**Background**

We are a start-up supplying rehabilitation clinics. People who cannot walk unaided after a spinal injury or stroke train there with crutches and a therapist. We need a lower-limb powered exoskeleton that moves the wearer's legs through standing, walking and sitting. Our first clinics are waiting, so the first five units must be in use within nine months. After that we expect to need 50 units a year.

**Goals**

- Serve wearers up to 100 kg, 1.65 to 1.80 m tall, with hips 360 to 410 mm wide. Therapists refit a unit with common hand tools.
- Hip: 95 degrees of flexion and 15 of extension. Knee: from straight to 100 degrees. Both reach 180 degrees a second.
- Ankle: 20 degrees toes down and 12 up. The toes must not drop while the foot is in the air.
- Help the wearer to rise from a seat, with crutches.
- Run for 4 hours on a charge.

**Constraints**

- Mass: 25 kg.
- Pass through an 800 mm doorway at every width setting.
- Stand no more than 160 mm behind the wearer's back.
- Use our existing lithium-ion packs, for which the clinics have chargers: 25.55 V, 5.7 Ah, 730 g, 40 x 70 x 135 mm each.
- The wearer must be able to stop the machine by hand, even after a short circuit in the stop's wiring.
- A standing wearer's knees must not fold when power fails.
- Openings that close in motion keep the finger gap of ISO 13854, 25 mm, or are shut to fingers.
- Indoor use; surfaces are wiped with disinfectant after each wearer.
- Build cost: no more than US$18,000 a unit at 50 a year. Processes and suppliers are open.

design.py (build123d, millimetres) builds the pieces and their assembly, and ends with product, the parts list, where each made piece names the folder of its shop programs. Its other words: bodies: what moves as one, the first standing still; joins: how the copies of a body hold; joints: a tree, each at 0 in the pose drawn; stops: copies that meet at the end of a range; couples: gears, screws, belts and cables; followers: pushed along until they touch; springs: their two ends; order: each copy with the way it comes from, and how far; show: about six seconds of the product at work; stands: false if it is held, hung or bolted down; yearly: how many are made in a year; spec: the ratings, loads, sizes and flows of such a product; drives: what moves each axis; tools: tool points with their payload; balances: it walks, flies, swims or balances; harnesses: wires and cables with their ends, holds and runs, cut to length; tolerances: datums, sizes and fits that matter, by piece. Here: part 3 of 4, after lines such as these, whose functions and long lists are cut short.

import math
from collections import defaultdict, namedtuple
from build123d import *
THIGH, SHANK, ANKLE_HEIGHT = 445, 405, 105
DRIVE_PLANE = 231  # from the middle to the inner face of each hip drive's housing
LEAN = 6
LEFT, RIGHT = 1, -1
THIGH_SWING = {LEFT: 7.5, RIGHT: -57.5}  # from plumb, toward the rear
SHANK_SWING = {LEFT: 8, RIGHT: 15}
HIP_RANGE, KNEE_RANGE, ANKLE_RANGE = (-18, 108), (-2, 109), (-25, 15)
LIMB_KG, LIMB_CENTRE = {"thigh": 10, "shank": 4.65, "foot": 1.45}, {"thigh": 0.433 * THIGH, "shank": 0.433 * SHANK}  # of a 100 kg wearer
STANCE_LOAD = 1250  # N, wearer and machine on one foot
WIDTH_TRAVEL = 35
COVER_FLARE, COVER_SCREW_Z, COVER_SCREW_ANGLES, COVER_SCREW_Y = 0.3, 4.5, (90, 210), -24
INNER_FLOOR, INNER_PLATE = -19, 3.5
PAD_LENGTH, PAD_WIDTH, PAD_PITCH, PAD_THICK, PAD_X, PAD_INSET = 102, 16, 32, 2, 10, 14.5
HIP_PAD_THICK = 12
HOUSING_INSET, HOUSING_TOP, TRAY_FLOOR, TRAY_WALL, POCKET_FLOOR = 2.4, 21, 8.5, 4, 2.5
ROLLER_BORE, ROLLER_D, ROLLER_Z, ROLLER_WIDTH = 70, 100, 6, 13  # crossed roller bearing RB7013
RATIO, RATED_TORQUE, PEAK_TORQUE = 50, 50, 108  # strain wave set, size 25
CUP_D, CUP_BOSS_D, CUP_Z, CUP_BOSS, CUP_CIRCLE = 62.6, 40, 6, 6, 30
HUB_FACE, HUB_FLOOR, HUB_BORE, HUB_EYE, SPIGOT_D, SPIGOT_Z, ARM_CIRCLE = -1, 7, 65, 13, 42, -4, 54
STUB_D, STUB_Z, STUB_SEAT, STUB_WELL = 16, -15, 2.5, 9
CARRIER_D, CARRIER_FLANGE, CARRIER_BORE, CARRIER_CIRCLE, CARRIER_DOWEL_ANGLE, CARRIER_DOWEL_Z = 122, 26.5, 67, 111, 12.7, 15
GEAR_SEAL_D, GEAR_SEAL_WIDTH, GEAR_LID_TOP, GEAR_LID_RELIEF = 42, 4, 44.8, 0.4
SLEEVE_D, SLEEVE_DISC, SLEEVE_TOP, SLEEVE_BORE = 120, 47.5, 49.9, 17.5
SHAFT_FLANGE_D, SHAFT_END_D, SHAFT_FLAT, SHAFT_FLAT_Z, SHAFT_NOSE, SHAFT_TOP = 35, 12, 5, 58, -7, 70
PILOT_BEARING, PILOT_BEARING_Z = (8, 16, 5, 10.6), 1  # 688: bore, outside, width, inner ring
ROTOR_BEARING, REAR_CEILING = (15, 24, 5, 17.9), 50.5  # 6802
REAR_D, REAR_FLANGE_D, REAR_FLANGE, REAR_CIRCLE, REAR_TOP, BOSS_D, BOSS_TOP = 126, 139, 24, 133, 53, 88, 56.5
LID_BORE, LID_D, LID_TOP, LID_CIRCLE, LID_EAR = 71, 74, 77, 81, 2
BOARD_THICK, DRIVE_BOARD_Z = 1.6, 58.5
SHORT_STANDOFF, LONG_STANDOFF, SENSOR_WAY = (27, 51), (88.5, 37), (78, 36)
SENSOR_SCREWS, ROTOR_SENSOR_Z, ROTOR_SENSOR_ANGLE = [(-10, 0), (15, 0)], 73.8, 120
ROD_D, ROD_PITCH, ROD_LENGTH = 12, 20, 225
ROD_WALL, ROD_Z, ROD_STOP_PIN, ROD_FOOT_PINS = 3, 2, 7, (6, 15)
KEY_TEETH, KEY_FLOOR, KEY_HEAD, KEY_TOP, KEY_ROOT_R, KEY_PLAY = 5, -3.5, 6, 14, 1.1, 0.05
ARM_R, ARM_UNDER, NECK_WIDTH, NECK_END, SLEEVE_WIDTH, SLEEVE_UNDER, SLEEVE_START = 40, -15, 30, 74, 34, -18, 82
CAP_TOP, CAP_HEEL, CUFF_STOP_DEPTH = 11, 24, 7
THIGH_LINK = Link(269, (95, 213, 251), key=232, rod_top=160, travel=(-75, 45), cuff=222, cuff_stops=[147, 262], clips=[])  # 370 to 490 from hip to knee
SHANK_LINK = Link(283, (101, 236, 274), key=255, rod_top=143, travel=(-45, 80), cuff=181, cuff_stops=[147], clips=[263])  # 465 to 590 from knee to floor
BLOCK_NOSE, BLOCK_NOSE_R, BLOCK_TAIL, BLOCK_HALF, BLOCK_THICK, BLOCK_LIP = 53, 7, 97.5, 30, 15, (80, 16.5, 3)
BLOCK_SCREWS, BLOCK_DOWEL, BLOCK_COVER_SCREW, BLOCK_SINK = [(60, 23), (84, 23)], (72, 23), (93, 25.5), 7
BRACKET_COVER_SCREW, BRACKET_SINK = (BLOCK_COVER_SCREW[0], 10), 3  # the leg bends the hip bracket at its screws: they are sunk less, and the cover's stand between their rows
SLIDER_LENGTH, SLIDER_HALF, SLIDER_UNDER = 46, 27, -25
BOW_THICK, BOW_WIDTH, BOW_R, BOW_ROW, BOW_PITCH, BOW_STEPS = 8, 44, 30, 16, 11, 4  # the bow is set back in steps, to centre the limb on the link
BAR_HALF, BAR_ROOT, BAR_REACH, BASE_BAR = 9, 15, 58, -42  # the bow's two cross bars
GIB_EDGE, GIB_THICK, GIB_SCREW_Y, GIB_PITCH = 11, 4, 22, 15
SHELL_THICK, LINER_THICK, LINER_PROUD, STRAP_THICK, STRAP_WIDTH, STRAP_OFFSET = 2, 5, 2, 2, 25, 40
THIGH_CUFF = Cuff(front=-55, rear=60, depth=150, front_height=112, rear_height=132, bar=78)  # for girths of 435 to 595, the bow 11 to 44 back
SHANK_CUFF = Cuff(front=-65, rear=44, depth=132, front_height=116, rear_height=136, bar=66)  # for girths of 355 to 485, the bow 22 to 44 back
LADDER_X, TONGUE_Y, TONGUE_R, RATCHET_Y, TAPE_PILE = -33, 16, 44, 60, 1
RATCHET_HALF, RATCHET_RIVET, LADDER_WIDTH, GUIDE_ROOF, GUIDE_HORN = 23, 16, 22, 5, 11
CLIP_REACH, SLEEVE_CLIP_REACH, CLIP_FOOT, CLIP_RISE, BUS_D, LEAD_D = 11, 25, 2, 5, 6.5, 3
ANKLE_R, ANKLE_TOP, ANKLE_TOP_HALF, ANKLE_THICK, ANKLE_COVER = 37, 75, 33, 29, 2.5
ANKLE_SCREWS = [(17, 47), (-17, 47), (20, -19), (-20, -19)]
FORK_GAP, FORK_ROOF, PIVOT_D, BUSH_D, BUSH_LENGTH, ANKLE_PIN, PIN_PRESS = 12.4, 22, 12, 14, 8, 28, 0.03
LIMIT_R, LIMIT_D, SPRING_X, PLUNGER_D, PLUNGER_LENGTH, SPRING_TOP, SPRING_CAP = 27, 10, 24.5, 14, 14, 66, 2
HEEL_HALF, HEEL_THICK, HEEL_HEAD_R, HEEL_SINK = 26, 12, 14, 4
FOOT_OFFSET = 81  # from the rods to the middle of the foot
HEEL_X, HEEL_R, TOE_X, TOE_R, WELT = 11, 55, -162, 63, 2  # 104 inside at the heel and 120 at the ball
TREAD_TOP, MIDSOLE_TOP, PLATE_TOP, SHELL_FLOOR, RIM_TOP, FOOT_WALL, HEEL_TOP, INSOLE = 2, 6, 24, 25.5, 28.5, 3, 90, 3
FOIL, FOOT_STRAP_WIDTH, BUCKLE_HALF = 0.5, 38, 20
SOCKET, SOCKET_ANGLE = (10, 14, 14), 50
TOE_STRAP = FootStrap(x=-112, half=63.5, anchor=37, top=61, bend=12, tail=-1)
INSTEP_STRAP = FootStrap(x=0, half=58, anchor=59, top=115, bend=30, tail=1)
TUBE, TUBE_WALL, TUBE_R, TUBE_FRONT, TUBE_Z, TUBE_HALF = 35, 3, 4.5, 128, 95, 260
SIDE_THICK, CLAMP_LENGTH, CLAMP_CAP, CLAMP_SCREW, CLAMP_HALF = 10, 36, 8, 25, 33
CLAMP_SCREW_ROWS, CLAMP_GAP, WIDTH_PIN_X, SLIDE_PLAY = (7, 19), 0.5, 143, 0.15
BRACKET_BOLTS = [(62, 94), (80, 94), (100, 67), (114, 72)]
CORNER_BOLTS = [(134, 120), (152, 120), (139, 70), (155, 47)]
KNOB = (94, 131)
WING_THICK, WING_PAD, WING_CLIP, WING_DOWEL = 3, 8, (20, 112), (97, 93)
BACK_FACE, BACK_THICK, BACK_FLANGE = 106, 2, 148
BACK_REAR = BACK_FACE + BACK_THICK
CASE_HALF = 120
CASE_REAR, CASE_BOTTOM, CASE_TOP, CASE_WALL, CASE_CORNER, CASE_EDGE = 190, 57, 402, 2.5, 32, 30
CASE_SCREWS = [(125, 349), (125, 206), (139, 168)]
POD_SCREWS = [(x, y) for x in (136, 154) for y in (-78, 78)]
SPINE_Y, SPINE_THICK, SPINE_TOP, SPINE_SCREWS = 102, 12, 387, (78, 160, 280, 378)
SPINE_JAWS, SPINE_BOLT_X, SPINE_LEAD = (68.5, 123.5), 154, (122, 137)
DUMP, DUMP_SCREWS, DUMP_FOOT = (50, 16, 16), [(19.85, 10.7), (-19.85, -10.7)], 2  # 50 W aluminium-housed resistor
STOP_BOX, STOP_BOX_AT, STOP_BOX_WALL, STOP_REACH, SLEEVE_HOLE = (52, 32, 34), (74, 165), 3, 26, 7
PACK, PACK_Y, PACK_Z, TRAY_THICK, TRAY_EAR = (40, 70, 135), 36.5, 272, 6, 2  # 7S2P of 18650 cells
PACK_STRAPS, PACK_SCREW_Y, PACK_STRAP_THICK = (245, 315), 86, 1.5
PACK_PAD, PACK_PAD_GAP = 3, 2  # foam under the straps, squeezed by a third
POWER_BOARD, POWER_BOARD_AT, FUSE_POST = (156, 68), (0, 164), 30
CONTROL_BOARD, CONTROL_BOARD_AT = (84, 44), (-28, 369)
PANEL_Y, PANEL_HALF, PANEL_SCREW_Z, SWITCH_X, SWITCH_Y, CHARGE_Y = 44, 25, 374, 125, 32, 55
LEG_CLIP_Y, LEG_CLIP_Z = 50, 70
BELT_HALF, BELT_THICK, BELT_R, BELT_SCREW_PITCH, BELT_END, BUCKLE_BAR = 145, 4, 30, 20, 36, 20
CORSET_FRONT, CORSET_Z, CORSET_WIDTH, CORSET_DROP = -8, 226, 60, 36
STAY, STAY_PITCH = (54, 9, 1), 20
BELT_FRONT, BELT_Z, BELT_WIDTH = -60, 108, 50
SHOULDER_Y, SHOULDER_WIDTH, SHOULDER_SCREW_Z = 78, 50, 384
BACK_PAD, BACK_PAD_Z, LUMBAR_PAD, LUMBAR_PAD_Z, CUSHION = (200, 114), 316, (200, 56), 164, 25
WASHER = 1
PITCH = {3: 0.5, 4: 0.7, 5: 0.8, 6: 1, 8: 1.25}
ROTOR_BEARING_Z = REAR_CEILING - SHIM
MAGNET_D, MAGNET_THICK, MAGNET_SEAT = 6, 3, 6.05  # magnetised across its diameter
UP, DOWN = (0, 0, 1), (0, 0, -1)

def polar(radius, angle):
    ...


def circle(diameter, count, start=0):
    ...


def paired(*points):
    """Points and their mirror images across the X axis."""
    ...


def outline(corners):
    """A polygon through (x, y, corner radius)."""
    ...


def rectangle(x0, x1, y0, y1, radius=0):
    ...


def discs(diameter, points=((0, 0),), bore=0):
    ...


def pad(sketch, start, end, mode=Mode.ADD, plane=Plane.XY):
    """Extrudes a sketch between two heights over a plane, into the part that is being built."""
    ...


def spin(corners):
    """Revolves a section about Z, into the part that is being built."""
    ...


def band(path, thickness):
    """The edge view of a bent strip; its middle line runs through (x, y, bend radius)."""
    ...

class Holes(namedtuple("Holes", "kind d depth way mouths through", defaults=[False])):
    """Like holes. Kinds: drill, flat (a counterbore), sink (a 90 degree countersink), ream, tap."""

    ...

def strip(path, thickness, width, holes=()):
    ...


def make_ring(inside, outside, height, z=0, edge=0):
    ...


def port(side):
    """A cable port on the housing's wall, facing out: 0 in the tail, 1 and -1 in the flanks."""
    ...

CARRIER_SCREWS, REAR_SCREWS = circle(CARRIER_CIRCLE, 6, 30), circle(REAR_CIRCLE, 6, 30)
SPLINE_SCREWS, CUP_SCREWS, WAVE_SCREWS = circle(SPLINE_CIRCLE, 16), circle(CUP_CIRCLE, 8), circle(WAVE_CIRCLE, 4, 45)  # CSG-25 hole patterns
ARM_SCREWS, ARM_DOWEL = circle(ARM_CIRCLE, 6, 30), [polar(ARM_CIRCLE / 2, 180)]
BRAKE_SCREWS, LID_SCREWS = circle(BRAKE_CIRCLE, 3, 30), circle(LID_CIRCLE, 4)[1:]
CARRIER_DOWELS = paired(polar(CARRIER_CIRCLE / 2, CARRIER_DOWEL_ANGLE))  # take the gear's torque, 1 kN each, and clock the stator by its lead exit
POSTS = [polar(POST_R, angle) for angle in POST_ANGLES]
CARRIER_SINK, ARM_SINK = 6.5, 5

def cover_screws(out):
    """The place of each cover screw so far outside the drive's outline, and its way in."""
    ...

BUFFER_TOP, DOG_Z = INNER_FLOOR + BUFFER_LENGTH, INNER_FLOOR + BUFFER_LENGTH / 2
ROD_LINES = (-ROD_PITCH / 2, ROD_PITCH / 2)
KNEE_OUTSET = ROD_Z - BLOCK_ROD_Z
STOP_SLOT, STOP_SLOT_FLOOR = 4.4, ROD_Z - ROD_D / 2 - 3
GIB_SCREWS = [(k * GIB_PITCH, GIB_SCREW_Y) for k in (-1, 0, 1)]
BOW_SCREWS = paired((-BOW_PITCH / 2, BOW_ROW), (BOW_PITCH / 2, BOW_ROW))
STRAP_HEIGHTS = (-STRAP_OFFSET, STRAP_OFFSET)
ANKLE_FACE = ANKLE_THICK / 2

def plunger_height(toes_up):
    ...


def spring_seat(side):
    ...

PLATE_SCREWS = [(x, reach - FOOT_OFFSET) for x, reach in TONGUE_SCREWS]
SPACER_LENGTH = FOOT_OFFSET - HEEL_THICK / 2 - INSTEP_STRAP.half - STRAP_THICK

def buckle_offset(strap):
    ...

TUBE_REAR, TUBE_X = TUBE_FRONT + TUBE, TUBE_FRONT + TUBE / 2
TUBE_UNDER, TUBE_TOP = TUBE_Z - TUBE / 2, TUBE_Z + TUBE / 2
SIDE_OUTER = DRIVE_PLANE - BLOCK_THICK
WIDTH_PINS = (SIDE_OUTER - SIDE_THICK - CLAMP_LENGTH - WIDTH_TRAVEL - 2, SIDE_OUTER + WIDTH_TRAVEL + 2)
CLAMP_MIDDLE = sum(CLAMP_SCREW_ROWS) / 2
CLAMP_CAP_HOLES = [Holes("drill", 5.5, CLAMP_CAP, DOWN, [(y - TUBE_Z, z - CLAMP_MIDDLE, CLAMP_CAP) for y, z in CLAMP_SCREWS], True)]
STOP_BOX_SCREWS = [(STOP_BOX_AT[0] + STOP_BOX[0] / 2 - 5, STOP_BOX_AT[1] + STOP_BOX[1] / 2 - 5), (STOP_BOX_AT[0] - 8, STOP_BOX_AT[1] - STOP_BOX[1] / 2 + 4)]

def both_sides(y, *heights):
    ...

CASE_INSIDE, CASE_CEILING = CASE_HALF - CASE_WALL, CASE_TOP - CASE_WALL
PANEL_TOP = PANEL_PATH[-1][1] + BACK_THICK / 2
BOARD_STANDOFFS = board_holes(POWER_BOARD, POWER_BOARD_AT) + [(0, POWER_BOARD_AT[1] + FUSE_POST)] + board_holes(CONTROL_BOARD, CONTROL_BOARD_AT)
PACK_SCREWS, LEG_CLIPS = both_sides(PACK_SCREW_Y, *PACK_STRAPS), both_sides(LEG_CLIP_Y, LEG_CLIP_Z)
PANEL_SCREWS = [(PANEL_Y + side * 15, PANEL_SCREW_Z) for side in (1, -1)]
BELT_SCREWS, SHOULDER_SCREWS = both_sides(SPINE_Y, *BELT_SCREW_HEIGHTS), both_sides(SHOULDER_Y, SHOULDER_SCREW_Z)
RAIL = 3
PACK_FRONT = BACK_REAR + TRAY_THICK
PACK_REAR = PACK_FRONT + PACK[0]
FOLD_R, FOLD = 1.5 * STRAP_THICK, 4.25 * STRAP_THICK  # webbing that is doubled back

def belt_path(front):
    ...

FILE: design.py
def waist_strap_path():
    """X = 0 on a belt's front. It is sewn on there, turns round a bar of the buckle, and its tail lies back along the belt."""
    sewn, side = -STRAP_THICK / 2, BELT_HALF + STAY[2] + STRAP_THICK / 2
    return [(sewn, BELT_HALF - BELT_R - 5, 0), (sewn, BUCKLE_BAR, FOLD_R), (sewn - FOLD, BUCKLE_BAR, FOLD_R), (sewn - FOLD, side, BELT_R + 5), (105, side, 0)]


def make_waist_strap():
    """A pair lets the hip belt out from 840 to 1270 and the corset from 740 to 1170."""
    return strip(waist_strap_path(), STRAP_THICK, BELT_WIDTH)


def make_waist_buckle():
    """A side-release buckle with a locking bar at each end. The straps run along X; Z = 0 on the belt's front."""
    reach, half, bar = BELT_END - 2, BELT_WIDTH / 2 + 3, BUCKLE_BAR + STRAP_THICK / 2 - 0.2
    with BuildPart() as buckle:
        pad(rectangle(-reach, reach, -half, half, 5), -2, FOLD + 3)
        fillet(buckle.edges().group_by(Axis.Z)[-1], 1.5)
        pad(discs(18, paired((0, half + 4))), -2, FOLD + 3, Mode.SUBTRACT)  # for the fingers
        for end in (1, -1):
            pad(rectangle(end * (bar - 3), end * reach, 2.5 - half, half - 2.5), 0, FOLD + 3, Mode.SUBTRACT)
            pad(rectangle(end * bar, end * (bar + 7), STRAP_THICK - 0.2, FOLD, STRAP_THICK), -half + 1, half - 1, plane=Plane.XZ)
    return buckle.part


def make_hip_belt():
    with BuildPart() as belt:
        pad(band(belt_path(BELT_FRONT), BELT_THICK), BELT_Z - BELT_WIDTH / 2, BELT_Z + BELT_WIDTH / 2)
        pad(discs(5.5, BELT_SCREWS), BACK_FACE - BELT_THICK, BACK_FACE, Mode.SUBTRACT, Plane.YZ)
    return belt.part


CORSET_SLOPE = (CORSET_FRONT + BELT_R + 3, BACK_FACE - BELT_R - 3)


def make_corset():
    """Its sides slope down toward the front."""
    top, low = CORSET_Z + CORSET_WIDTH / 2, CORSET_Z + CORSET_WIDTH / 2 - CORSET_DROP
    edge = [(CORSET_FRONT - 1, low, 0), (CORSET_SLOPE[0], low, 0), (CORSET_SLOPE[1], top, 0), (BACK_FACE + 1, top, 0)]
    with BuildPart() as corset:
        pad(band(belt_path(CORSET_FRONT), BELT_THICK), low - CORSET_WIDTH - 1, top + 1)
        pad(outline(edge + [(x, z - CORSET_WIDTH, r) for x, z, r in reversed(edge)]), -BELT_HALF - 1, BELT_HALF + 1, Mode.INTERSECT, Plane.XZ)
        pad(discs(5.5, BELT_SCREWS), BACK_FACE - BELT_THICK, BACK_FACE, Mode.SUBTRACT, Plane.YZ)
    return corset.part


def make_corset_stay():
    length, width, thickness = STAY
    with BuildPart() as stay:
        with BuildSketch():
            SlotOverall(length, width)
        extrude(amount=thickness)
    return stay.part


CHEST_TOP, CHEST_FOOT = Vector(68, 392), Vector(BELT_FRONT - STRAP_THICK - BELT_THICK / 2, 142)
SHOULDER_BUCKLE, SHOULDER_PAD_AT, SHOULDER_PAD = 50, 150, (64, 6)


def chest(run, out=0, radius=0):
    """A corner of a path: so far down the chest strap's slant, and so far out from its middle."""
    down = (CHEST_FOOT - CHEST_TOP).normalized()
    spot = CHEST_TOP + down * run + down.rotate(Axis.Z, -90) * out
    return spot.X, spot.Y, radius


ON_CHEST = (BELT_THICK + STRAP_THICK) / 2
CHEST_PATH = [chest(SHOULDER_BUCKLE - BUCKLE_HALF), (CHEST_FOOT.X, CHEST_FOOT.Y, 25), (CHEST_FOOT.X, BELT_Z - BELT_WIDTH / 2, 0)]
SHOULDER_PATH = [
    (BACK_FACE - STRAP_THICK / 2, SHOULDER_SCREW_Z - 10, 0), (BACK_FACE - STRAP_THICK / 2, 413, 10), chest(0, ON_CHEST, 25),
    chest(280, ON_CHEST, FOLD_R), chest(280, ON_CHEST + FOLD, FOLD_R), chest(SHOULDER_BUCKLE + BUCKLE_HALF + 3, ON_CHEST + FOLD),
]


def make_chest_strap():
    """Padded; it rises from the hip belt to the shoulder strap's buckle."""
    return strip(CHEST_PATH, BELT_THICK, SHOULDER_WIDTH)


def make_shoulder_strap():
    """Drawn pulled in, its tail doubled back. Let out, it gives 830 mm from the back plate over the shoulder to the belt."""
    return strip(SHOULDER_PATH, STRAP_THICK, SHOULDER_WIDTH, [Holes("drill", 4.5, STRAP_THICK, (-1, 0, 0), [(BACK_FACE, SHOULDER_SCREW_Z, 0)], True)])


def cushion(size, thickness):
    with BuildPart() as foam:
        with BuildSketch():
            RectangleRounded(*size, 15)
        extrude(amount=thickness)
    return foam.part


def make_back_pad():
    return cushion(BACK_PAD, CUSHION)


def make_lumbar_pad():
    return cushion(LUMBAR_PAD, CUSHION)


def make_shoulder_pad():
    return cushion((SHOULDER_PAD[0], SHOULDER_WIDTH), SHOULDER_PAD[1])


# ================================================================ standard parts
# Every screw in a metal thread is set with medium threadlocker, but for those of the clamps that are set by hand
CAP_HEADS = {2: 3.8, 3: 5.5, 4: 7, 5: 8.5, 6: 10}
BUTTON_HEADS = {3: 5.7, 4: 7.6, 5: 9.5, 6: 10.5, 8: 14}


def socket(across_flats):
    with BuildSketch() as sketch:
        RegularPolygon(across_flats / 2, 6, major_radius=False)
    return sketch.sketch


def make_cap_screw(d, length):
    with BuildPart() as screw:
        spin([(0, -length), (d / 2, -length, d / 10), (d / 2, 0), (CAP_HEADS[d] / 2, 0), (CAP_HEADS[d] / 2, d, d / 10), (0, d)])
        pad(socket(0.8 * d), 0.45 * d, d, Mode.SUBTRACT)
    return screw.part


def make_button_screw(d, length, flange=0):
    head, height = BUTTON_HEADS[d] / 2, 0.55 * d
    rim = [(flange / 2, 0), (flange / 2, 0.3 * height)] if flange else [(head, 0), (head, 0.15 * height)]
    with BuildPart() as screw:
        spin([(0, -length), (d / 2, -length, d / 10), (d / 2, 0), *rim, (0.9 * head, 0.4 * height), (0.45 * head, height), (0, height)])
        pad(socket(0.6 * d), 0.4 * height, height, Mode.SUBTRACT)
    return screw.part


def make_countersunk_screw(d, length):
    with BuildPart() as screw:
        spin([(0, -length), (d / 2, -length, d / 10), (d / 2, -0.62 * d), (1.12 * d, 0), (0, 0)])
        pad(socket(0.65 * d), -0.4 * d, 0, Mode.SUBTRACT)
    return screw.part


def make_tapping_screw(d, length):
    with BuildPart() as screw:
        spin([(0, -length), (0.1 * d, -length), (d / 2, 0.8 * d - length), (d / 2, 0), (0.95 * d, 0), (0.95 * d, 0.83 * d, 0.33 * d), (0, 0.83 * d)])
        pad(socket(0.7 * d), 0.4 * d, d, Mode.SUBTRACT)
    return screw.part


def make_set_screw(d, length):
    with BuildPart() as screw:
        spin([(0, -length), (d / 2, -length, 0.6), (d / 2, 0), (0, 0)])
        pad(socket(d / 2), -0.39 * d, 0, Mode.SUBTRACT)
    return screw.part


def make_rivet(grip):
    head = [(2, 0), (3.5, 0), (2.8, 1.3), (1.5, 2.15), (0, 2.4)]
    with BuildPart() as rivet:
        spin(head + [(r, -grip - z) for r, z in reversed(head)])
    return rivet.part


def make_pin(d, length, edge=0.4):
    with BuildPart() as pin:
        spin([(0, 0), (d / 2, 0, edge), (d / 2, length, edge), (0, length)])
    return pin.part


def make_inner_ring(bearing):
    inside, _, width, split = bearing
    return make_ring(inside, split, width, edge=0.2)


def make_outer_ring(bearing):
    _, outside, width, split = bearing
    return make_ring(split + 0.2, outside, width, edge=0.3)


def make_clinch_nut():
    with BuildPart() as nut:
        spin([(2, -0.9), (2.7, -0.9), (2.7, 0), (3.95, 0), (3.95, 2), (2, 2)])
    return nut.part


def make_star_knob():
    with BuildPart() as knob:
        with BuildSketch(Plane.XY.offset(10)) as star:
            Circle(16)
            add(discs(12, circle(36, 6)), mode=Mode.SUBTRACT)
            fillet(star.vertices(), 2)
        extrude(amount=9)
        chamfer(knob.edges().group_by(Axis.Z)[-1], 1)
        pad(discs(14), 0, 10)
        pad(discs(6), 0, 14, Mode.SUBTRACT)
    return knob.part


# ================================================================ places and order of assembly
PLACES, BODIES, JOINS = defaultdict(list), defaultdict(list, trunk=[]), []
JOINTS, STOPS, COUPLES, DRIVES, FOLLOWERS, SPRINGS, TOOLS, LOADS, HARNESSES = [], [], [], [], [], [], [], [], []
SIDE_NAME = {LEFT: "left", RIGHT: "right"}
FLIP = Rot(180, 0, 0)

HIP_HEIGHT = ANKLE_HEIGHT + polar(THIGH, THIGH_SWING[LEFT])[0] + polar(SHANK, SHANK_SWING[LEFT])[0]
TRUNK = Pos(0, 0, HIP_HEIGHT) * Rot(0, -LEAN, 0)
BACK, FLANK = TRUNK * Plane.YZ.location, TRUNK * Plane.XZ.location


def point(frame, x=0, y=0, z=0):
    return [round(v, 3) for v in (frame * Pos(x, y, z)).position]


def way(frame, x=0, y=0, z=0):
    return [round(v, 6) for v in (frame * Pos(x, y, z)).position - frame.position]


def facing(origin, z_dir, x_dir=None):
    return Plane(origin, x_dir=x_dir, z_dir=z_dir).location


def above(z, points):
    return [Pos(x, y, z) for x, y in points]


def below(z, points):
    return [Pos(x, y, z) * FLIP for x, y in points]


def join(copies, other, how):
    JOINS.extend([copy, other, how] for copy in ([copies] if isinstance(copies, str) else copies))


class Unit:
    """A sub-assembly. It keeps the order of its steps, and places copies in one frame and on one body."""

    def __init__(self, name, frame, body, steps=None):
        self.name, self.frame, self.body, self.steps = name, frame, body, [] if steps is None else steps

    def on(self, body=None, frame=None):
        return Unit(self.name, self.frame if frame is None else frame, body or self.body, self.steps)

    def many(self, piece, places, comes=UP, travel=60, along=False):
        """Copies in one step. They come from a direction given in the piece's own frame; along: with the step before."""
        names = []
        for place in places:
            PLACES[piece].append(self.frame * place)
            names.append(f"{piece}-{len(PLACES[piece])}")
        BODIES[self.body] += names
        if along:
            self.steps[-1]["put"] += names
        else:
            self.steps.append({"put": list(names), **({"from": way(self.frame * places[0], *comes), "travel": travel} if self.steps else {})})
        return names

    def put(self, piece, place=Location(), comes=UP, travel=60, along=False):
        return self.many(piece, [place], comes, travel, along)[0]

    def buckle(self, piece, place, webbing):
        """A buckle that is slid on the end of a strap and sewn there."""
        name = self.put(piece, place)
        self.steps[-1] = {"put": [name], "along": webbing}
        join(name, webbing, "sew")

    def thread(self, piece, place):
        """A strap that is pulled through its buckle."""
        name = self.put(piece, place)
        self.steps[-1] = {"put": [name], "in_place": "threaded"}
        return name

    def take(self, unit, comes=UP, travel=100):
        self.steps += [{"group": unit.name, "steps": unit.steps}, {"put": ["@" + unit.name], "from": way(self.frame, *comes), "travel": travel}]


def sensor_board(unit, holder, place):
    join(unit.many("Insert M2x3", [place * spot for spot in above(0, SENSOR_SCREWS)]), holder, "press")  # knurled and set hot
    board = unit.put("Sensor board", place)
    unit.many("Cap screw M2x4", [place * spot for spot in above(BOARD_THICK, SENSOR_SCREWS)])
    return board


def pinned_rods(unit, block, link_frame, link, pin, pin_under):
    """Two rods set in their block with retaining compound, each with two pins through its foot and a stop pin at its top."""
    rods = unit.on(frame=link_frame).many("Link rod", [Pos(link.rod_top, y, ROD_Z) * Rot(turn, 0, 0) for y, turn in zip(ROD_LINES, (0, 180))], (-1, 0, 0))
    join(rods, block, "glue")
    for piece, x, z in (*[(pin, ROD_LENGTH - foot, pin_under) for foot in ROD_FOOT_PINS], ("Dowel 4x14", ROD_STOP_PIN, STOP_SLOT_FLOOR + 0.4)):
        pins = unit.on(frame=link_frame).many(piece, above(z, [(link.rod_top + x, y) for y in ROD_LINES]))
        JOINS.extend([dowel, rod, "press"] for dowel, rod in zip(pins, rods))
    return rods[0], pins[0]


Drive = namedtuple("Drive", "name side unit frame link housing arm fixed_arm board stator brake sensors bushes")


def build_drive(side, joint, frame, arm_angle, moving, fixed_arm, fixed_copy):
    name, knee = f"{SIDE_NAME[side]} {joint}", joint == "knee"
    link, posts = frame * Rot(0, 0, arm_angle), [(x, side * y) for x, y in POSTS]
    case = Unit(f"{name} drive", frame, name)
    output, spinning = case.on(moving, link), f"{name} rotor"

    housing = case.put("Front housing")
    join(case.put("Lip seal"), housing, "press")
    case.put("Roller bearing outer ring")
    inner_ring = output.put("Roller bearing inner ring", along=True)
    hub = output.put("Output hub")
    join(inner_ring, hub, "press")
    join(output.put("Pilot bearing outer ring", Pos(0, 0, PILOT_BEARING_Z)), hub, "press")
    case.on(spinning).put("Pilot bearing inner ring", Pos(0, 0, PILOT_BEARING_Z), along=True)
    flexspline = output.put("Flexspline")
    output.many("Cap screw M6x16", above(CUP_Z + CUP_BOSS, CUP_SCREWS))
    join(case.many("Dowel 4x16", above(CARRIER_DOWEL_Z, CARRIER_DOWELS)), housing, "press")
    carrier = case.put("Carrier ring")
    case.many("Cap screw M4x20", below(CARRIER_SINK, CARRIER_SCREWS))
    stator = case.put("Stator")
    join(stator, carrier, "glue")
    case.put("Circular spline")

    sealed = Unit(f"{name} gear lid", frame, name)
    gear_lid = sealed.put("Gear lid")
    join(sealed.put("Gear seal"), gear_lid, "press")
    rotor = Unit(spinning, frame, spinning)
    shaft = rotor.put("Rotor shaft")
    rotor.take(sealed, DOWN)
    wave_generator = rotor.put("Wave generator", comes=DOWN)
    sleeve = rotor.put("Rotor sleeve")
    rotor.many("Countersunk screw M3x16", above(SLEEVE_TOP, WAVE_SCREWS))
    magnets = rotor.put("Rotor", comes=DOWN)
    join(magnets, sleeve, "glue")
    join(rotor.put("Sensor magnet", Pos(0, 0, SHAFT_TOP - MAGNET_THICK)), shaft, "glue")
    join(rotor.put("Rotor bearing inner ring", Pos(0, 0, ROTOR_BEARING_Z)), shaft, "press")
    rotor.on(name).put("Rotor bearing outer ring", Pos(0, 0, ROTOR_BEARING_Z), along=True)
    case.take(rotor)
    case.many("Black screw M4x20", above(GEAR_LID_TOP, SPLINE_SCREWS))
    case.put("Shim ring", Pos(0, 0, ROTOR_BEARING_Z + ROTOR_BEARING[2]))

    rear = Unit(f"{name} rear housing", frame, name)
    shell = rear.put("Rear housing")
    join(rear.many("Standoff M3x8", above(REAR_CEILING, paired(SHORT_STANDOFF)), DOWN), shell, "press")
    case.take(rear)
    case.many("Cap screw M3x10", above(REAR_FLANGE, REAR_SCREWS))
    brake = case.put("Brake body", Pos(0, 0, BOSS_TOP))
    case.on(spinning).put("Brake disc", Pos(0, 0, BOSS_TOP), along=True)
    case.many("Cap screw M3x8", above(BOSS_TOP + 3, BRAKE_SCREWS))
    lid = Unit(f"{name} sensor lid", frame, name)
    rotor_sensor = sensor_board(lid, lid.put("Sensor lid"), Pos(0, 0, ROTOR_SENSOR_Z) * Rot(0, 0, ROTOR_SENSOR_ANGLE) * FLIP)
    case.take(lid)
    case.many("Black screw M3x8", above(BOSS_TOP + LID_EAR, LID_SCREWS))

    output.put("Seal ring", comes=DOWN)
    join(output.many("Dowel 4x12", above(HUB_FACE - 5, ARM_DOWEL), DOWN), hub, "press")
    holder = output.put("Magnet holder", comes=DOWN)
    join([hub, output.put("Sensor magnet", Pos(0, 0, STUB_Z), DOWN)], holder, "glue")
    arm = output.put("Shank arm" if knee else "Thigh arm", comes=DOWN)
    output.many("Cap screw M5x16", below(ARM_UNDER + ARM_SINK, ARM_SCREWS))
    cuff_stops = [(x, 0) for x in (SHANK_LINK if knee else THIGH_LINK).cuff_stops]
    join(output.many("Dowel 4x10", below(SLEEVE_UNDER + CUFF_STOP_DEPTH, cuff_stops)), arm, "press")
    join(case.many("Dowel 4x12", above(-6, paired(BLOCK_DOWEL)), DOWN), housing, "press")
    case.take(fixed_arm, DOWN)
    screw, sink, cover_screw = ("Cap screw M6x16", BLOCK_SINK, BLOCK_COVER_SCREW) if knee else ("Cap screw M6x20", BRACKET_SINK, BRACKET_COVER_SCREW)
    case.many(screw, below(sink - BLOCK_THICK, paired(*BLOCK_SCREWS)))
    join(case.many("Stop post", above(0, posts), DOWN), housing, "glue")
    stop = Unit(f"{name} stop", frame, name)
    dog = stop.put(f"{joint.capitalize()} stop dog", Pos(0, 0, DOG_Z) * Rot(90 - 90 * side, 0, 0))
    join(stop.many("Stop buffer", above(INNER_FLOOR, posts)), dog, "press")
    case.take(stop, DOWN)
    inner = Unit(f"{name} inner cover", frame, name)
    plate = inner.put(f"{name} inner cover".capitalize())
    output_sensor = sensor_board(inner, plate, Pos(0, 0, INNER_FLOOR))
    cushion_name, thickness = ("Drive pad", PAD_THICK) if knee else ("Hip pad", HIP_PAD_THICK)
    foam = inner.put(cushion_name, Pos(0, 0, INNER_FLOOR - INNER_PLATE) * FLIP)
    join([plate, *inner.many("Pad strip", below(INNER_FLOOR - INNER_PLATE - thickness, [(PAD_X, k * PAD_PITCH) for k in (-1, 0, 1)]))], foam, "glue")
    case.take(inner, DOWN)
    case.many("Button screw M4x10", below(INNER_FLOOR - INNER_PLATE, posts))
    case.many("Button screw M4x16", below(INNER_FLOOR - INNER_PLATE, paired(cover_screw)))

    fittings = {side: "Bus bush", 0: "Port plug" if knee else "Bus bush", -side: "Lead bush" if knee else "Port plug"}
    bushes = {where: case.put(piece, port(where).location, (1, 0, 0)) for where, piece in fittings.items()}
    join(bushes.values(), housing, "press")
    case.many("Long standoff", above(TRAY_FLOOR, paired(LONG_STANDOFF)), travel=80)
    board = case.put("Drive board", Pos(0, 0, DRIVE_BOARD_Z))
    case.many("Button screw M3x6", above(DRIVE_BOARD_Z + BOARD_THICK, paired(SHORT_STANDOFF, LONG_STANDOFF)))

    bent = LEAN - THIGH_SWING[side] if not knee else SHANK_SWING[side] - THIGH_SWING[side]
    axis = [0, -1 if knee else 1, 0]
    JOINTS.append({"name": name, "type": "hinge", "on": name, "moves": moving, "at": point(frame, z=ROLLER_Z), "axis": axis, "range": [end - bent for end in (KNEE_RANGE if knee else HIP_RANGE)]})
    JOINTS.append({"name": spinning, "type": "hinge", "on": name, "moves": spinning, "at": point(frame, z=REAR_CEILING), "axis": axis})
    COUPLES.append({"follows": spinning, "drive": name, "ratio": -RATIO, "between": [wave_generator, flexspline], "unit": True})
    # 1.3 and 2.8 N m, times 50, at 77 % with the seals. With the heaviest wearer's leg held straight out, the knee carries 24 N m and the hip 101, for seconds only
    DRIVES.append({"joint": name, "by": [stator, magnets], "rated": RATED_TORQUE, "peak": PEAK_TORQUE, "speed": 212, "brake": True})
    return Drive(name, side, case, frame, link, housing, arm, fixed_copy, board, stator, brake, (rotor_sensor, output_sensor), bushes)


def build_cuff(robot, side, limb, drive, link, cuff):
    """Returns the clip that holds the cable on this link, and its place."""
    name, title = f"{SIDE_NAME[side]} {limb}", limb.capitalize()
    slider = drive.link * Pos(link.cuff, 0, 0)
    unit = Unit(f"{name} cuff", slider * facing((0, 0, SLIDER_UNDER - BOW_THICK), (-side, 0, 0), (0, side, 0)), name)
    inward, forward = (0, 1, 0), (-1, 0, 0)

    unit.on(frame=slider).put("Cuff carrier")
    bow = unit.put(f"{title} bow", comes=inward)
    unit.many("Button screw M4x14", [facing((x, 0, z), inward) for x, z in BOW_SCREWS], travel=100)
    shell = unit.put(f"{title} shell", comes=inward, travel=120)

    # The ratchet draws the tongue along the ladder, and lets it off to open the cuff; it is listed shut
    flap = Unit(f"{name} tongue", unit.frame, name)
    flap.put(f"{title} tongue")
    flap.put(f"{title} ladder", travel=80)
    buckle_place = facing((cuff.front, RATCHET_Y, 0), forward, inward)
    flap.put("Ratchet buckle", buckle_place)
    flap.many("Rivet 4x5", [buckle_place * spot for spot in above(3, paired((0, RATCHET_RIVET)))])
    unit.take(flap, inward, 180)
    unit.put("Rivet 4x10", facing((LADDER_X, STRAP_THICK, 0), inward))
    for z, comes in zip(STRAP_HEIGHTS, (DOWN, UP)):
        unit.put(f"{title} strap", Pos(0, 0, z), comes)
    unit.many("Rivet 4x12", [facing((BASE_BAR, SHELL_THICK, z), inward) for z in STRAP_HEIGHTS])
    unit.many("Strap guide", [facing((cuff.rear + BOW_THICK, cuff.bar, z), inward, UP) for z in STRAP_HEIGHTS], (0, 1, 0))
    unit.many("Rivet 4x15", [facing((cuff.rear + BOW_THICK + GUIDE_ROOF, cuff.bar, z), (1, 0, 0)) for z in STRAP_HEIGHTS])
    join(shell, unit.put(f"{title} liner", travel=150), "glue")
    LOADS.append({"on": bow, "newtons": round(1000 * PEAK_TORQUE / link.cuff), "way": way(unit.frame, 1), "at": point(unit.frame, cuff.rear, cuff.bar)})
    TOOLS.append({"on": bow, "at": point(drive.link, LIMB_CENTRE[limb], 0, SLIDER_UNDER - cuff.depth / 2), "payload_kg": LIMB_KG[limb]})

    # With its gibs slackened the cuff slides along the sleeve; it is listed as clamped
    limb_side = robot.on(name, slider)
    limb_side.take(unit, DOWN, 35)
    gibs = [Pos(0, 0, CAP_TOP) * Rot(0, 0, turn) for turn in (0, 180)]
    limb_side.many("Carrier gib", gibs)
    clip_place = gibs[(side == LEFT) == (limb == "thigh")] * Pos(0, GIB_SCREW_Y, GIB_THICK)
    clip = limb_side.put("Bus clip" if limb == "thigh" else "Lead clip", clip_place)
    seats = [gib * spot for gib in gibs for spot in above(GIB_THICK, GIB_SCREWS)]
    limb_side.many("Button screw M4x12", [seat * Pos(0, 0, CLIP_FOOT * ((seat.position - clip_place.position).length < 1)) for seat in seats])
    return clip, slider * clip_place


def close_ankle(unit, face):
    unit.put("Ankle cover", face)
    unit.many("Button screw M4x8", [face * spot for spot in above(ANKLE_COVER, ANKLE_SCREWS)])

def build_foot(side, knee):
    """Returns the foot with its ankle and rods, a rod with its stop pin, and the sole sensor with the frame of its socket."""
    name, swing = SIDE_NAME[side], SHANK_SWING[side]
    x, y, z = point(knee.link, SHANK, 0, ROD_Z)
    floor, pivot = Pos(x, y + side * FOOT_OFFSET, z - ANKLE_HEIGHT), Pos(x, y, z) * Plane.XZ.location
    foot = Unit(f"{name} foot", floor, f"{name} foot")
    bracket = foot.on(frame=pivot).put(f"{name} heel bracket".capitalize())
    plate = foot.put("Foot plate" if side == LEFT else "Right foot plate", travel=130)
    foot.many("Countersunk screw M6x20", above(PLATE_TOP, [(u, side * v) for u, v in PLATE_SCREWS]))
    midsole = foot.put("Midsole", Pos(0, 0, TREAD_TOP) if side == LEFT else Pos(0, 0, MIDSOLE_TOP) * FLIP, (0, 0, -side))
    join([plate, foot.put("Tread", comes=DOWN)], midsole, "glue")
    shell = foot.put(f"{name} foot shell".capitalize(), travel=130)
    sensor = foot.put(f"{name} sole sensor".capitalize(), travel=130)
    join([plate, sensor, foot.put("Insole", Pos(0, 0, SHELL_FLOOR))], shell, "glue")
    foot.steps[-1] = {"put": foot.steps[-1]["put"], "path": [[0, 0, 12], [-12, 0, 0], [0, 0, 120]]}
    for where, strap in (("Toe", TOE_STRAP), ("Instep", INSTEP_STRAP)):
        anchors = {out: facing((strap.x, out * strap.half, strap.anchor), (0, out, 0)) for out in (side, -side)}
        join([foot.put("Insert M5x5", anchor, travel=8) for anchor in anchors.values()], shell, "press")  # knurled and set hot
        arch = Unit(f"{name} {where.lower()} strap", floor * Pos(strap.x, 0) * Rot(0, 0, 90 * side * strap.tail), foot.body)
        arch.buckle("Foot buckle", Pos(buckle_offset(strap), 0, strap.top + STRAP_THICK), arch.put(f"{where} tab", Plane.XZ.location))
        arch.thread(f"{where} strap", Plane.XZ.location)
        foot.take(arch)
        for out, anchor in anchors.items():
            if strap is INSTEP_STRAP and out == -side:
                foot.put("Heel spacer", anchor * Pos(0, 0, STRAP_THICK))
                foot.steps[-1]["from"] = [1, 0, 0]
                foot.put("Button screw M5x30", anchor * Pos(0, 0, STRAP_THICK + SPACER_LENGTH + HEEL_THICK - HEEL_SINK))
            else:
                foot.put("Wide washer M5", anchor * Pos(0, 0, STRAP_THICK))
                foot.put("Black screw M5x8", anchor * Pos(0, 0, STRAP_THICK + WASHER))

    block_frame = pivot * Rot(0, 0, swing)
    fork = Unit(f"{name} ankle", block_frame, f"{name} ankle")
    block = fork.put("Ankle block")
    faces = [Pos(0, 0, ANKLE_FACE), Rot(0, 180, 0) * Pos(0, 0, ANKLE_FACE)]
    join([fork.put("Ankle bush", face * Pos(0, 0, -BUSH_LENGTH)) for face in faces], block, "press")
    rod = pinned_rods(fork, block, knee.link, SHANK_LINK, "Dowel 4x20", ROD_Z - 10)
    outer_face, inner_face = faces[::side]
    close_ankle(fork, inner_face)
    in_bore = lambda height: facing((SPRING_X, height, 0), (0, 1, 0))
    fork.put("Spring cap", in_bore(SPRING_TOP), DOWN, 120)
    spring = fork.on(f"{name} plunger").put(f"{name} ankle spring".capitalize(), in_bore(spring_seat(side)), DOWN, 120)
    plunger = fork.on(f"{name} plunger").put("Ankle plunger", in_bore(plunger_height(swing)), DOWN)
    ankle = foot.on(f"{name} ankle", block_frame)
    ankle.take(fork, (0, 1, 0))
    join(foot.on(frame=pivot).put("Ankle pin", Pos(0, 0, -ANKLE_PIN / 2)), bracket, "press")
    limit_pin = ankle.put("Limit pin", Pos(0, -LIMIT_R, -ANKLE_PIN / 2))
    join(limit_pin, block, "press")
    for step in foot.steps[-2:]:
        step["from"] = [0, -side, 0]
    close_ankle(ankle, outer_face)
    ankle.put("Set screw M6x10", in_bore(SPRING_TOP + SPRING_CAP + 10))

    toes = [end - swing for end in ANKLE_RANGE]
    # The ankle isn't set by hand: it follows the wearer's foot, and the plunger only lifts the toes
    JOINTS.append({"name": f"{name} ankle", "type": "hinge", "on": f"{name} ankle", "moves": f"{name} foot", "at": [x, y, z], "axis": [0, 1, 0], "range": toes, "holds_by": [plunger, bracket]})
    JOINTS.append({"name": f"{name} plunger", "type": "slide", "on": f"{name} ankle", "moves": f"{name} plunger", "at": point(block_frame, SPRING_X), "axis": way(block_frame, y=1), "range": [round(plunger_height(end) - plunger_height(swing), 1) + spare for end, spare in zip(ANKLE_RANGE[::-1], (-0.2, 0.2))]})
    STOPS.extend({"joint": f"{name} ankle", "at": end, "between": [bracket, limit_pin]} for end in toes)
    FOLLOWERS.append({"joint": f"{name} plunger", "between": [plunger, bracket], "toward": -1})
    SPRINGS.append({"copy": spring, "from": [f"{name} plunger", point(block_frame, SPRING_X, spring_seat(side))], "to": [f"{name} ankle", point(block_frame, SPRING_X, SPRING_TOP)]})
    TOOLS.append({"on": plate, "at": point(floor, -60, 0, PLATE_TOP), "payload_kg": LIMB_KG["foot"]})
    LOADS.append({"on": plate, "newtons": STANCE_LOAD, "way": UP, "at": point(floor, TOE_X, 0, MIDSOLE_TOP)})
    return foot, rod, (sensor, floor * Pos(HEEL_X, 0, HEEL_TOP) * Rot(0, 0, -side * SOCKET_ANGLE))


def clamp_link(robot, side, limb, drive, link, lower, rod):
    """Lays the rods of the lower unit into the arm, clamps them with the cap, and locks them with the key."""
    name = f"{SIDE_NAME[side]} {limb}"
    upper = robot.on(name, drive.link)
    upper.take(lower, travel=150)
    cap = upper.put(f"{limb.capitalize()} cap")
    upper.many("Flange screw M6x25", above(CAP_TOP, [(x, 0) for x in link.bolts]))
    lock, keeper, lift = f"{name} key", f"{name} key screw", CAP_TOP - KEY_FLOOR + 1
    key = upper.on(lock).put("Index key", Pos(link.key, 0, 0))
    screw = upper.on(keeper).put("Black screw M4x25", Pos(link.key, 0, KEY_TOP))
    unlocked = {keeper: round(360 * (lift + 1) / PITCH[4]), lock: lift}
    outward = {"on": name, "at": point(drive.link, link.key, 0, KEY_FLOOR), "axis": way(drive.link, z=1), "comes_out": True}
    JOINTS.append({"name": keeper, "type": "screw", "moves": keeper, **outward, "pitch": PITCH[4], "range": [0, unlocked[keeper]]})
    JOINTS.append({"name": lock, "type": "slide", "moves": lock, **outward, "range": [0, lift], "after": {keeper: unlocked[keeper]}, "holds_by": [screw, key]})
    STOPS.append({"joint": lock, "at": 0, "between": [key, drive.arm]})
    moves = f"{SIDE_NAME[side]} {'knee' if limb == 'thigh' else 'ankle'}"
    JOINTS.append({
        "name": f"{name} length", "type": "slide", "on": name, "moves": moves, "at": point(drive.link, link.end, 0, ROD_Z), "axis": way(drive.link, 1),
        "range": link.travel, "after": unlocked, "holds_by": [cap, rod[0]],
    })
    STOPS.extend({"joint": f"{name} length", "at": end, "between": [rod[1], drive.arm]} for end in link.travel)


def fit_stop_button(wing):
    (length, _, height), (x, y), forward, rearward = STOP_BOX, STOP_BOX_AT, (-1, 0, 0), (1, 0, 0)
    unit = Unit("stop box", wing.frame, wing.body)
    box = unit.put("Stop box")
    unit.put("Panel nut M16", facing((x - length / 2 + STOP_BOX_WALL, y, -height / 2), rearward, UP), (1, 0, 0))
    unit.put("Stop button", facing((x - length / 2, y, -height / 2), forward))
    join(unit.put("Lead sleeve", facing((x + length / 2, y, -height / 2), rearward)), box, "press")
    wing.take(unit, DOWN)
    wing.many("Tapping screw 2.9x9.5", above(WING_THICK, STOP_BOX_SCREWS))


def fit_sleeve_clip(shank, side):
    """Returns the clip, and the frame in which its eye lies as a short clip's does."""
    place = Pos(SHANK_LINK.clips[0], 0, SLEEVE_UNDER) * FLIP * Rot(0, 0, 90 + 90 * side)
    clip = shank.put("Sleeve clip", place)
    shank.put("Black screw M4x8", place * Pos(0, 0, CLIP_FOOT))
    return clip, shank.frame * place * Pos(0, SLEEVE_CLIP_REACH - CLIP_REACH, 0)


Leg = namedtuple("Leg", "hip knee wing_clip sleeve_clip thigh_clip shank_clip sole")


def build_leg(robot, side, tube):
    name, outward = SIDE_NAME[side], (0, -side, 0)
    hip_frame = TRUNK * facing((0, -side * DRIVE_PLANE, 0), outward, (1, 0, 0))
    pelvis = robot.on(f"{name} hip", hip_frame)
    pins = [robot.put("Dowel 4x40", Pos(WIDTH_PIN_X, -side * WIDTH_PINS[0], TUBE_UNDER - 5), DOWN)]
    corner = Unit(f"{name} corner", hip_frame, f"{name} hip")
    handed = lambda top, thickness: Pos(0, 0, top - thickness) if side == LEFT else Pos(0, 0, top) * FLIP
    side_plate = corner.put("Side plate", handed(-BLOCK_THICK, SIDE_THICK) * Pos(0, 0, SIDE_THICK))
    clamp_place = Pos(0, 0, -BLOCK_THICK - SIDE_THICK - CLAMP_LENGTH)
    clamp = corner.put(f"{name} corner clamp".capitalize(), clamp_place, DOWN)
    upright = lambda points: [(x, side * y) for x, y in points]
    corner.many("Flange screw M6x18", above(-BLOCK_THICK, upright(CORNER_BOLTS)))
    wing_face = -BLOCK_THICK - SIDE_THICK - WING_THICK
    join(corner.many("Dowel 4x12", above(wing_face + 0.5, upright([WING_DOWEL]))), side_plate, "press")
    wing = corner.put("Hip wing" if side == LEFT else "Right hip wing", handed(wing_face + WING_THICK, WING_THICK), (0, 0, -side))
    corner.many("Flange screw M6x25", below(wing_face, upright([KNOB])))
    corner.many("Star knob M6", above(-BLOCK_THICK, upright([KNOB])))
    clip_place = Pos(*upright([WING_CLIP])[0], wing_face + WING_THICK) * Rot(0, 0, 90 - 90 * side)
    wing_clip = corner.put("Bus clip", clip_place), hip_frame * clip_place
    corner.put("Rivet 4x5", clip_place * Pos(0, 0, CLIP_FOOT))
    if side == RIGHT:
        fit_stop_button(corner.on(frame=hip_frame * handed(wing_face + WING_THICK, WING_THICK)))
    join(corner.put("Wing pad", handed(wing_face, WING_PAD), (0, 0, -side)), wing, "glue")
    pelvis.take(corner)
    cap_place = clamp_place * facing((TUBE_REAR, side * TUBE_Z, CLAMP_MIDDLE), (1, 0, 0), (0, 1, 0))
    cap = pelvis.put("Clamp cap", cap_place)
    pelvis.many("Cap screw M5x16", [cap_place * Pos(mouth) for mouth in CLAMP_CAP_HOLES[0].mouths])
    pins.append(robot.put("Dowel 4x40", Pos(WIDTH_PIN_X, -side * WIDTH_PINS[1], TUBE_UNDER), UP))
    join(pins, tube, "press")
    join(robot.put("Tube plug", facing((TUBE_X, -side * TUBE_HALF, TUBE_Z), outward, (1, 0, 0))), tube, "press")  # by its ribs, which aren't drawn
    JOINTS.append({"name": f"{name} width", "type": "slide", "on": "trunk", "moves": f"{name} hip", "at": point(TRUNK, TUBE_X, -side * SIDE_OUTER, TUBE_Z), "axis": outward, "range": [-WIDTH_TRAVEL, WIDTH_TRAVEL], "holds_by": [cap, tube]})
    STOPS.extend({"joint": f"{name} width", "at": end, "between": pair} for end, pair in ((-WIDTH_TRAVEL, [clamp, pins[0]]), (WIDTH_TRAVEL, [side_plate, pins[1]])))

    bracket = Unit(f"{name} hip bracket", hip_frame, f"{name} hip")
    hip = build_drive(side, "hip", hip_frame, -side * (90 + LEAN - THIGH_SWING[side]), f"{name} thigh", bracket, bracket.put(f"{name} hip bracket".capitalize()))
    pelvis.take(hip.unit)
    pelvis.many("Button screw M8x25", above(0, upright(BRACKET_BOLTS)))

    knee_frame = hip.link * Pos(THIGH, 0, KNEE_OUTSET) * Rot(0, 0, 180)
    rods = Unit(f"{name} thigh rods", knee_frame, f"{name} knee")
    block = rods.put("Rod block")
    thigh_rod = pinned_rods(rods, block, hip.link, THIGH_LINK, "Dowel 4x16", KNEE_OUTSET - 16)
    knee = build_drive(side, "knee", knee_frame, -side * (180 - SHANK_SWING[side] + THIGH_SWING[side]), f"{name} shank", rods, block)
    clamp_link(robot, side, "thigh", hip, THIGH_LINK, knee.unit, thigh_rod)
    foot, shank_rod, sole_sensor = build_foot(side, knee)
    clamp_link(robot, side, "shank", knee, SHANK_LINK, foot, shank_rod)
    sleeve_clip = fit_sleeve_clip(robot.on(f"{name} shank", knee.link), side)
    return Leg(hip, knee, wing_clip, sleeve_clip, build_cuff(robot, side, "thigh", hip, THIGH_LINK, THIGH_CUFF), build_cuff(robot, side, "shank", knee, SHANK_LINK, SHANK_CUFF), sole_sensor)


def build_back(robot):
    """The back plate with its boards, batteries and switches. Returns the clips of the leg cables."""
    back = Unit("back", BACK, "trunk")
    plate = back.on(frame=TRUNK).put("Back plate")
    join(back.many("Clinch nut M4", above(BACK_REAR, SHOULDER_SCREWS)), plate, "press")
    join(back.many("Clinch nut M4", below(BACK_FACE, PACK_SCREWS + LEG_CLIPS)), plate, "press")
    for side in (1, -1):
        join(back.on(frame=TRUNK).many("Clinch nut M4", [facing((x, side * (CASE_INSIDE - BACK_THICK), z), (0, -side, 0)) for x, z in CASE_SCREWS], travel=15), plate, "press")
    join(back.many("Standoff M3x8", above(BACK_FACE, BOARD_STANDOFFS), DOWN), plate, "press")
    panel = Unit("switch panel", TRUNK, "trunk")
    sheet = panel.on(frame=FLANK).put("Switch panel", Pos(0, 0, -PANEL_Y))
    join(panel.on(frame=BACK).many("Clinch nut M4", above(BACK_REAR + BACK_THICK, PANEL_SCREWS)), sheet, "press")
    panel.put("Power switch", Pos(SWITCH_X, SWITCH_Y, PANEL_TOP))
    panel.put("Charge socket", Pos(SWITCH_X, CHARGE_Y, PANEL_TOP))
    panel.many("Panel nut M12", below(PANEL_TOP - BACK_THICK, [(SWITCH_X, SWITCH_Y), (SWITCH_X, CHARGE_Y)]))
    back.take(panel)
    back.many("Black screw M4x6", below(BACK_FACE, PANEL_SCREWS))
    for piece, centre in (("Power board", POWER_BOARD_AT), ("Controller board", CONTROL_BOARD_AT)):
        back.put(piece, Pos(*centre, BACK_FACE + 8))
    back.many("Button screw M3x6", above(BACK_FACE + 8 + BOARD_THICK, BOARD_STANDOFFS))
    back.put("Battery tray", Pos(0, PACK_Z, BACK_REAR))
    back.many("Battery", above(PACK_FRONT, both_sides(PACK_Y, PACK_Z)))
    for z in PACK_STRAPS:
        foam = back.put("Battery pad", Pos(0, z, PACK_REAR + PACK_PAD_GAP - PACK_PAD))
        join(foam, back.on(frame=TRUNK).put("Battery strap", Pos(0, 0, z), (1, 0, 0)), "glue")
    back.many("Button screw M4x8", above(BACK_REAR + TRAY_EAR + PACK_STRAP_THICK, PACK_SCREWS))
    clip_places = {side: Pos(-side * LEG_CLIP_Y, LEG_CLIP_Z, BACK_REAR) * Rot(0, 0, side * 90) for side in (LEFT, RIGHT)}
    clips = {side: (back.put("Bus clip", place), BACK * place) for side, place in clip_places.items()}
    back.many("Black screw M4x6", above(BACK_REAR + CLIP_FOOT, LEG_CLIPS))
    robot.take(back, (-1, 0, 0))
    robot.on(frame=BACK).many("Button screw M5x10", below(BACK_FACE, both_sides(SPINE_Y, *SPINE_SCREWS)))
    return clips


def close_backpack(robot):
    case = Unit("backpack case", TRUNK, "trunk")
    case.put("Backpack case")
    case.put("Lower housing", comes=DOWN)
    case.many("Tapping screw 2.9x9.5", above(CASE_BOTTOM + CASE_WALL, POD_SCREWS))
    robot.take(case, (1, 0, 0))
    for side in (1, -1):
        robot.many("Button screw M4x10", [facing((x, side * (CASE_HALF + RAIL), z), (0, side, 0)) for x, z in CASE_SCREWS], travel=20)


def on_chest(run, out, y):
    """A place on a chest strap, facing away from the wearer."""
    (x, z, _), up = chest(run, out), CHEST_TOP - CHEST_FOOT
    return facing((x, y, z), (-up.Y, 0, up.X), (up.X, 0, up.Y))


def fit_harness(robot):
    front, forward, waist = robot.on(frame=BACK), (-1, 0, 0), {}
    for piece, x, z in (("Hip belt", BELT_FRONT, BELT_Z), ("Corset", CORSET_FRONT, CORSET_Z - CORSET_DROP)):
        belt = Unit(piece.lower(), TRUNK, "trunk")
        belt.put("Waist buckle", facing((x, 0, z), forward, (0, 1, 0)))
        waist[piece] = {side: belt.thread("Waist strap", Pos(x, 0, z) * Rot(90 + 90 * side, 0, 0)) for side in SIDE_NAME}
        cloth = Unit(f"{piece.lower()} cloth", TRUNK, "trunk")
        webbing = cloth.put(piece)
        for side in SIDE_NAME if piece == "Corset" else ():
            slope = facing((sum(CORSET_SLOPE) / 2, side * BELT_HALF, CORSET_Z - CORSET_DROP / 2), (0, side, 0), (CORSET_SLOPE[1] - CORSET_SLOPE[0], 0, CORSET_DROP))
            join(cloth.many("Corset stay", [Pos(0, 0, k * STAY_PITCH) * slope for k in (-1, 0, 1)]), webbing, "sew")
        belt.take(cloth, (1, 0, 0), 150)
        join(waist[piece].values(), webbing, "sew")
        robot.take(belt, forward, 200)
    front.many("Wide washer M5", below(BACK_FACE - BELT_THICK, BELT_SCREWS))
    front.many("Button screw M5x14", below(BACK_FACE - BELT_THICK - WASHER, BELT_SCREWS))
    join([front.put(piece, Pos(0, z, BACK_FACE) * FLIP, travel=30) for piece, z in (("Lumbar pad", LUMBAR_PAD_Z), ("Back pad", BACK_PAD_Z))], "Back plate-1", "glue")
    for side, name in SIDE_NAME.items():
        y, shoulder = -side * SHOULDER_Y, Unit(f"{name} shoulder strap", TRUNK, "trunk")
        strap = shoulder.on(frame=FLANK).put("Chest strap", Pos(0, 0, -y))
        shoulder.buckle("Belt buckle", on_chest(SHOULDER_BUCKLE, ON_CHEST + STRAP_THICK / 2, y), strap)
        shoulder.on(frame=FLANK).thread("Shoulder strap", Pos(0, 0, -y))
        join(shoulder.put("Shoulder pad", on_chest(SHOULDER_PAD_AT, -BELT_THICK / 2, y) * FLIP), strap, "glue")
        robot.take(shoulder, UP, 200)
        join(strap, waist["Hip belt"][side], "sew")  # sewn on the bench, and fitted together with the belt
    front.many("Wide washer M4", below(BACK_FACE - STRAP_THICK, SHOULDER_SCREWS), travel=15)
    front.many("Button screw M4x8", below(BACK_FACE - STRAP_THICK - WASHER, SHOULDER_SCREWS), travel=15)
    pull = {"newtons": round(1000 * PEAK_TORQUE / CORSET_Z), "way": way(TRUNK, *forward)}
    LOADS.extend({"on": f"Spine bracket-{number}", **pull, "at": point(TRUNK, BACK_REAR, y, CORSET_Z)} for number, y in ((1, SPINE_Y), (2, -SPINE_Y)))


def build_robot():
    robot = Unit("robot", TRUNK, "trunk")
    tube = robot.put("Cross tube", Pos(TUBE_X, 0, TUBE_Z))
    right_spine, _ = robot.on(frame=FLANK).many("Spine bracket", [Pos(0, 0, y) for y in (-SPINE_Y, SPINE_Y)], (-1, 0, 0))
    robot.many("Cap screw M6x55", above(SPINE_JAWS[1], paired((SPINE_BOLT_X, SPINE_Y))))
    join(robot.put("Lead sleeve", facing((SPINE_LEAD[0], SPINE_Y + SPINE_THICK / 2, SPINE_LEAD[1]), (0, 1, 0))), right_spine, "press")
    behind_tube = robot.on(frame=BACK * Pos(0, TUBE_Z, TUBE_REAR))
    behind_tube.put("Braking resistor")  # the tube is its heat sink
    behind_tube.many("Button screw M3x6", above(DUMP_FOOT, DUMP_SCREWS))
    clips = build_back(robot)
    legs = {side: build_leg(robot, side, tube) for side in (LEFT, RIGHT)}
    wire_robot(legs, clips, robot.steps[-1]["put"][-1])
    for drive in (drive for leg in legs.values() for drive in leg[:2]):
        outside = robot.on(drive.name, drive.frame)
        outside.put("Drive cover", travel=90)
        for mouth, inward in cover_screws(COVER_FLARE):
            outside.put("Black screw M3x8", facing(mouth, inward) * FLIP, travel=12)
    close_backpack(robot)
    fit_harness(robot)
    return robot.steps


# ================================================================ wiring
# Rails: PACK1, PACK2  25.55 V from the two batteries, each on AWG12 with a 20 A blade fuse
#        VM            25.55 V motor rail, 40 A; switched on the power board, and cut by either contact of the stop button or the watchdog until the controller starts it anew
#        LEG1, LEG2    VM behind a 20 A blade fuse for each leg, on AWG12 as far as the knee; the controller keeps a leg's draw under that
#        BLEED         VM behind a 10 A fuse, on AWG16 to the braking resistor
#        +5V           1 A from the power board, behind the power switch, to the controller
#        +12V, +3V3    1 A each, made on every drive board for its gate drivers, logic and sensors
# Each motor (10 A rated; 22 A peak in its phases, at low speed) and its thermistor: J5, J6 of its own drive board. Rotor and output sensors: J9, J7.
# Brakes: J10, fed from VM through a 1 A fuse, and only while the enable line is high; once open they are held at half voltage. Sole sensors: J8 of the knee boards.
# The hips take the same board; they have no sole sensor, so their J8 stays empty.
# Backpack to hip and hip to knee, on J1 to J4: VM and GND, and a screened cable of two twisted pairs for CAN and the enable line, in one sleeve.
# The two packs lie in parallel: they are charged and changed as a pair.
# On the power board: stop button: J7; power switch: J8; charge socket, behind a diode and a 7 A fuse: J9; controller: J10; braking resistor: J11.
# One contact of the stop button holds ENABLE high and the other holds STOP low, so a short between the two pairs stops the drives.
# A short within a pair leaves the other at work; the controller reads both, and starts only after it has seen both open and close.
# Stand, walk and sit are called by radio, from the therapist's tablet or a crutch; the controller's buzzer warns of a low battery.
SENSOR_NETS = ["+3V3", "GND", "SCK", "MISO", "MOSI", "CS"]
SOLE_NETS = ["+3V3", "GND", "HEEL", "TOE"]
SOLE_PINS = 5  # the last is empty: one more than the bus plugs beside it have, so the leads can't be swapped
BUS_NETS = ["CANH", "CANL", "ENABLE", "SCREEN"]
CONTROL_NETS = ["+5V", "GND", "CANH", "CANL", "ALIVE", "V_PACK", "ENABLE", "STOP"]
STOP_NETS = ["FEED", "ENABLE", "STOP", "GND"]
DRIVE_SOCKETS = {"J1": (77, 21), "J2": (77, -21), "J3": (88, 24), "J4": (88, -24), "J5": (75, 0), "J6": (81.5, 0), "J7": (89, 8), "J8": (89, -8), "J9": (25.5, 40.6), "J10": (25.5, -40.6)}
POWER_SOCKETS = {"J1": (-40, 24), "J2": (40, 24), "J3": (-61, -8), "J4": (61, -8), "J5": (-48, -20), "J6": (48, -20), "J7": (20, -28), "J8": (72, 4), "J9": (66, 21), "J10": (-70, 14), "J11": (-15, -26)}
CONTROL_SOCKET = (3.5 - CONTROL_BOARD[0] / 2, 0)
THIGH_TIE = 135
HIP_LOOP = {
    LEFT: [(-71, 92, -14), (-114, 33, -8), (-84, -40, -8), (-28, -88, -10)],
    RIGHT: [(-75, 118, -16), (-145, 85, 0), (-140, 35, 34), (-96, 2, 28), (-92, -20, -4)],
}
KNEE_LOOP = {LEFT: [(66, -92, 24), (10, -102, 44), (-70, -70, 34)], RIGHT: [(100, -115, 14), (62, -142, 20), (5, -104, 24)]}
THIGH_LOOP = [(160, 42, 20), (100, 58, 48), (45, 86, 58), (38, 100, 28), (72, 92, 14)]
SHANK_LOOP = [(292, 32, -2), (310, 45, 42), (350, 62, 44), (366, 62, 0)]
COLOURS = ["red", "black", "yellow", "green", "blue", "white", "orange", "violet"]


def board_socket(board, ref):
    return {"board": board, "ref": ref}


def lead(copy, frame, at, out, row, pitch, by="lead"):
    return {"on": copy, "by": by, "at": point(frame, *at), "out": way(frame, *out), "row": way(frame, *row), "pitch": pitch}


def through(frame, *points):
    return [point(frame, *spot) for spot in points]


def in_bush(drive, where):
    frame = drive.frame * port(where).location
    return {"by": drive.bushes[where], "at": point(frame), "along": way(frame, z=1)}


def in_clip(copy, frame):
    return {"by": copy, "at": point(frame, 0, CLIP_REACH, CLIP_RISE), "along": way(frame, 1)}


def jumper(name, after, first, second, run, nets, size, amps, colours=COLOURS, tape=None):
    """A lead that joins two ends pin to pin; a long one is sleeved and taped down."""
    wires = [[net, f"a.{pin}", f"b.{pin}", f"{size} {colour}", amps] for pin, (net, colour) in enumerate(zip(nets, colours), 1)]
    HARNESSES.append({
        "name": name, "after": after, "ends": {"a": first, "b": {**second, "keyed": "label"}}, "holds": {"tape": tape} if tape else {},
        "runs": [{"via": ["a", *run, "b"], **({"cover": "sleeve"} if tape else {})}], "wires": wires,
    })


def four_cores(first, second, nets):
    cores = [[net, str(pin), str(pin), colour, 0.01] for pin, (net, colour) in enumerate(zip(nets, COLOURS), 1)]
    return {"kind": "4x0.08 robot cable", "d": LEAD_D, "from": first, "to": second, "cores": cores}
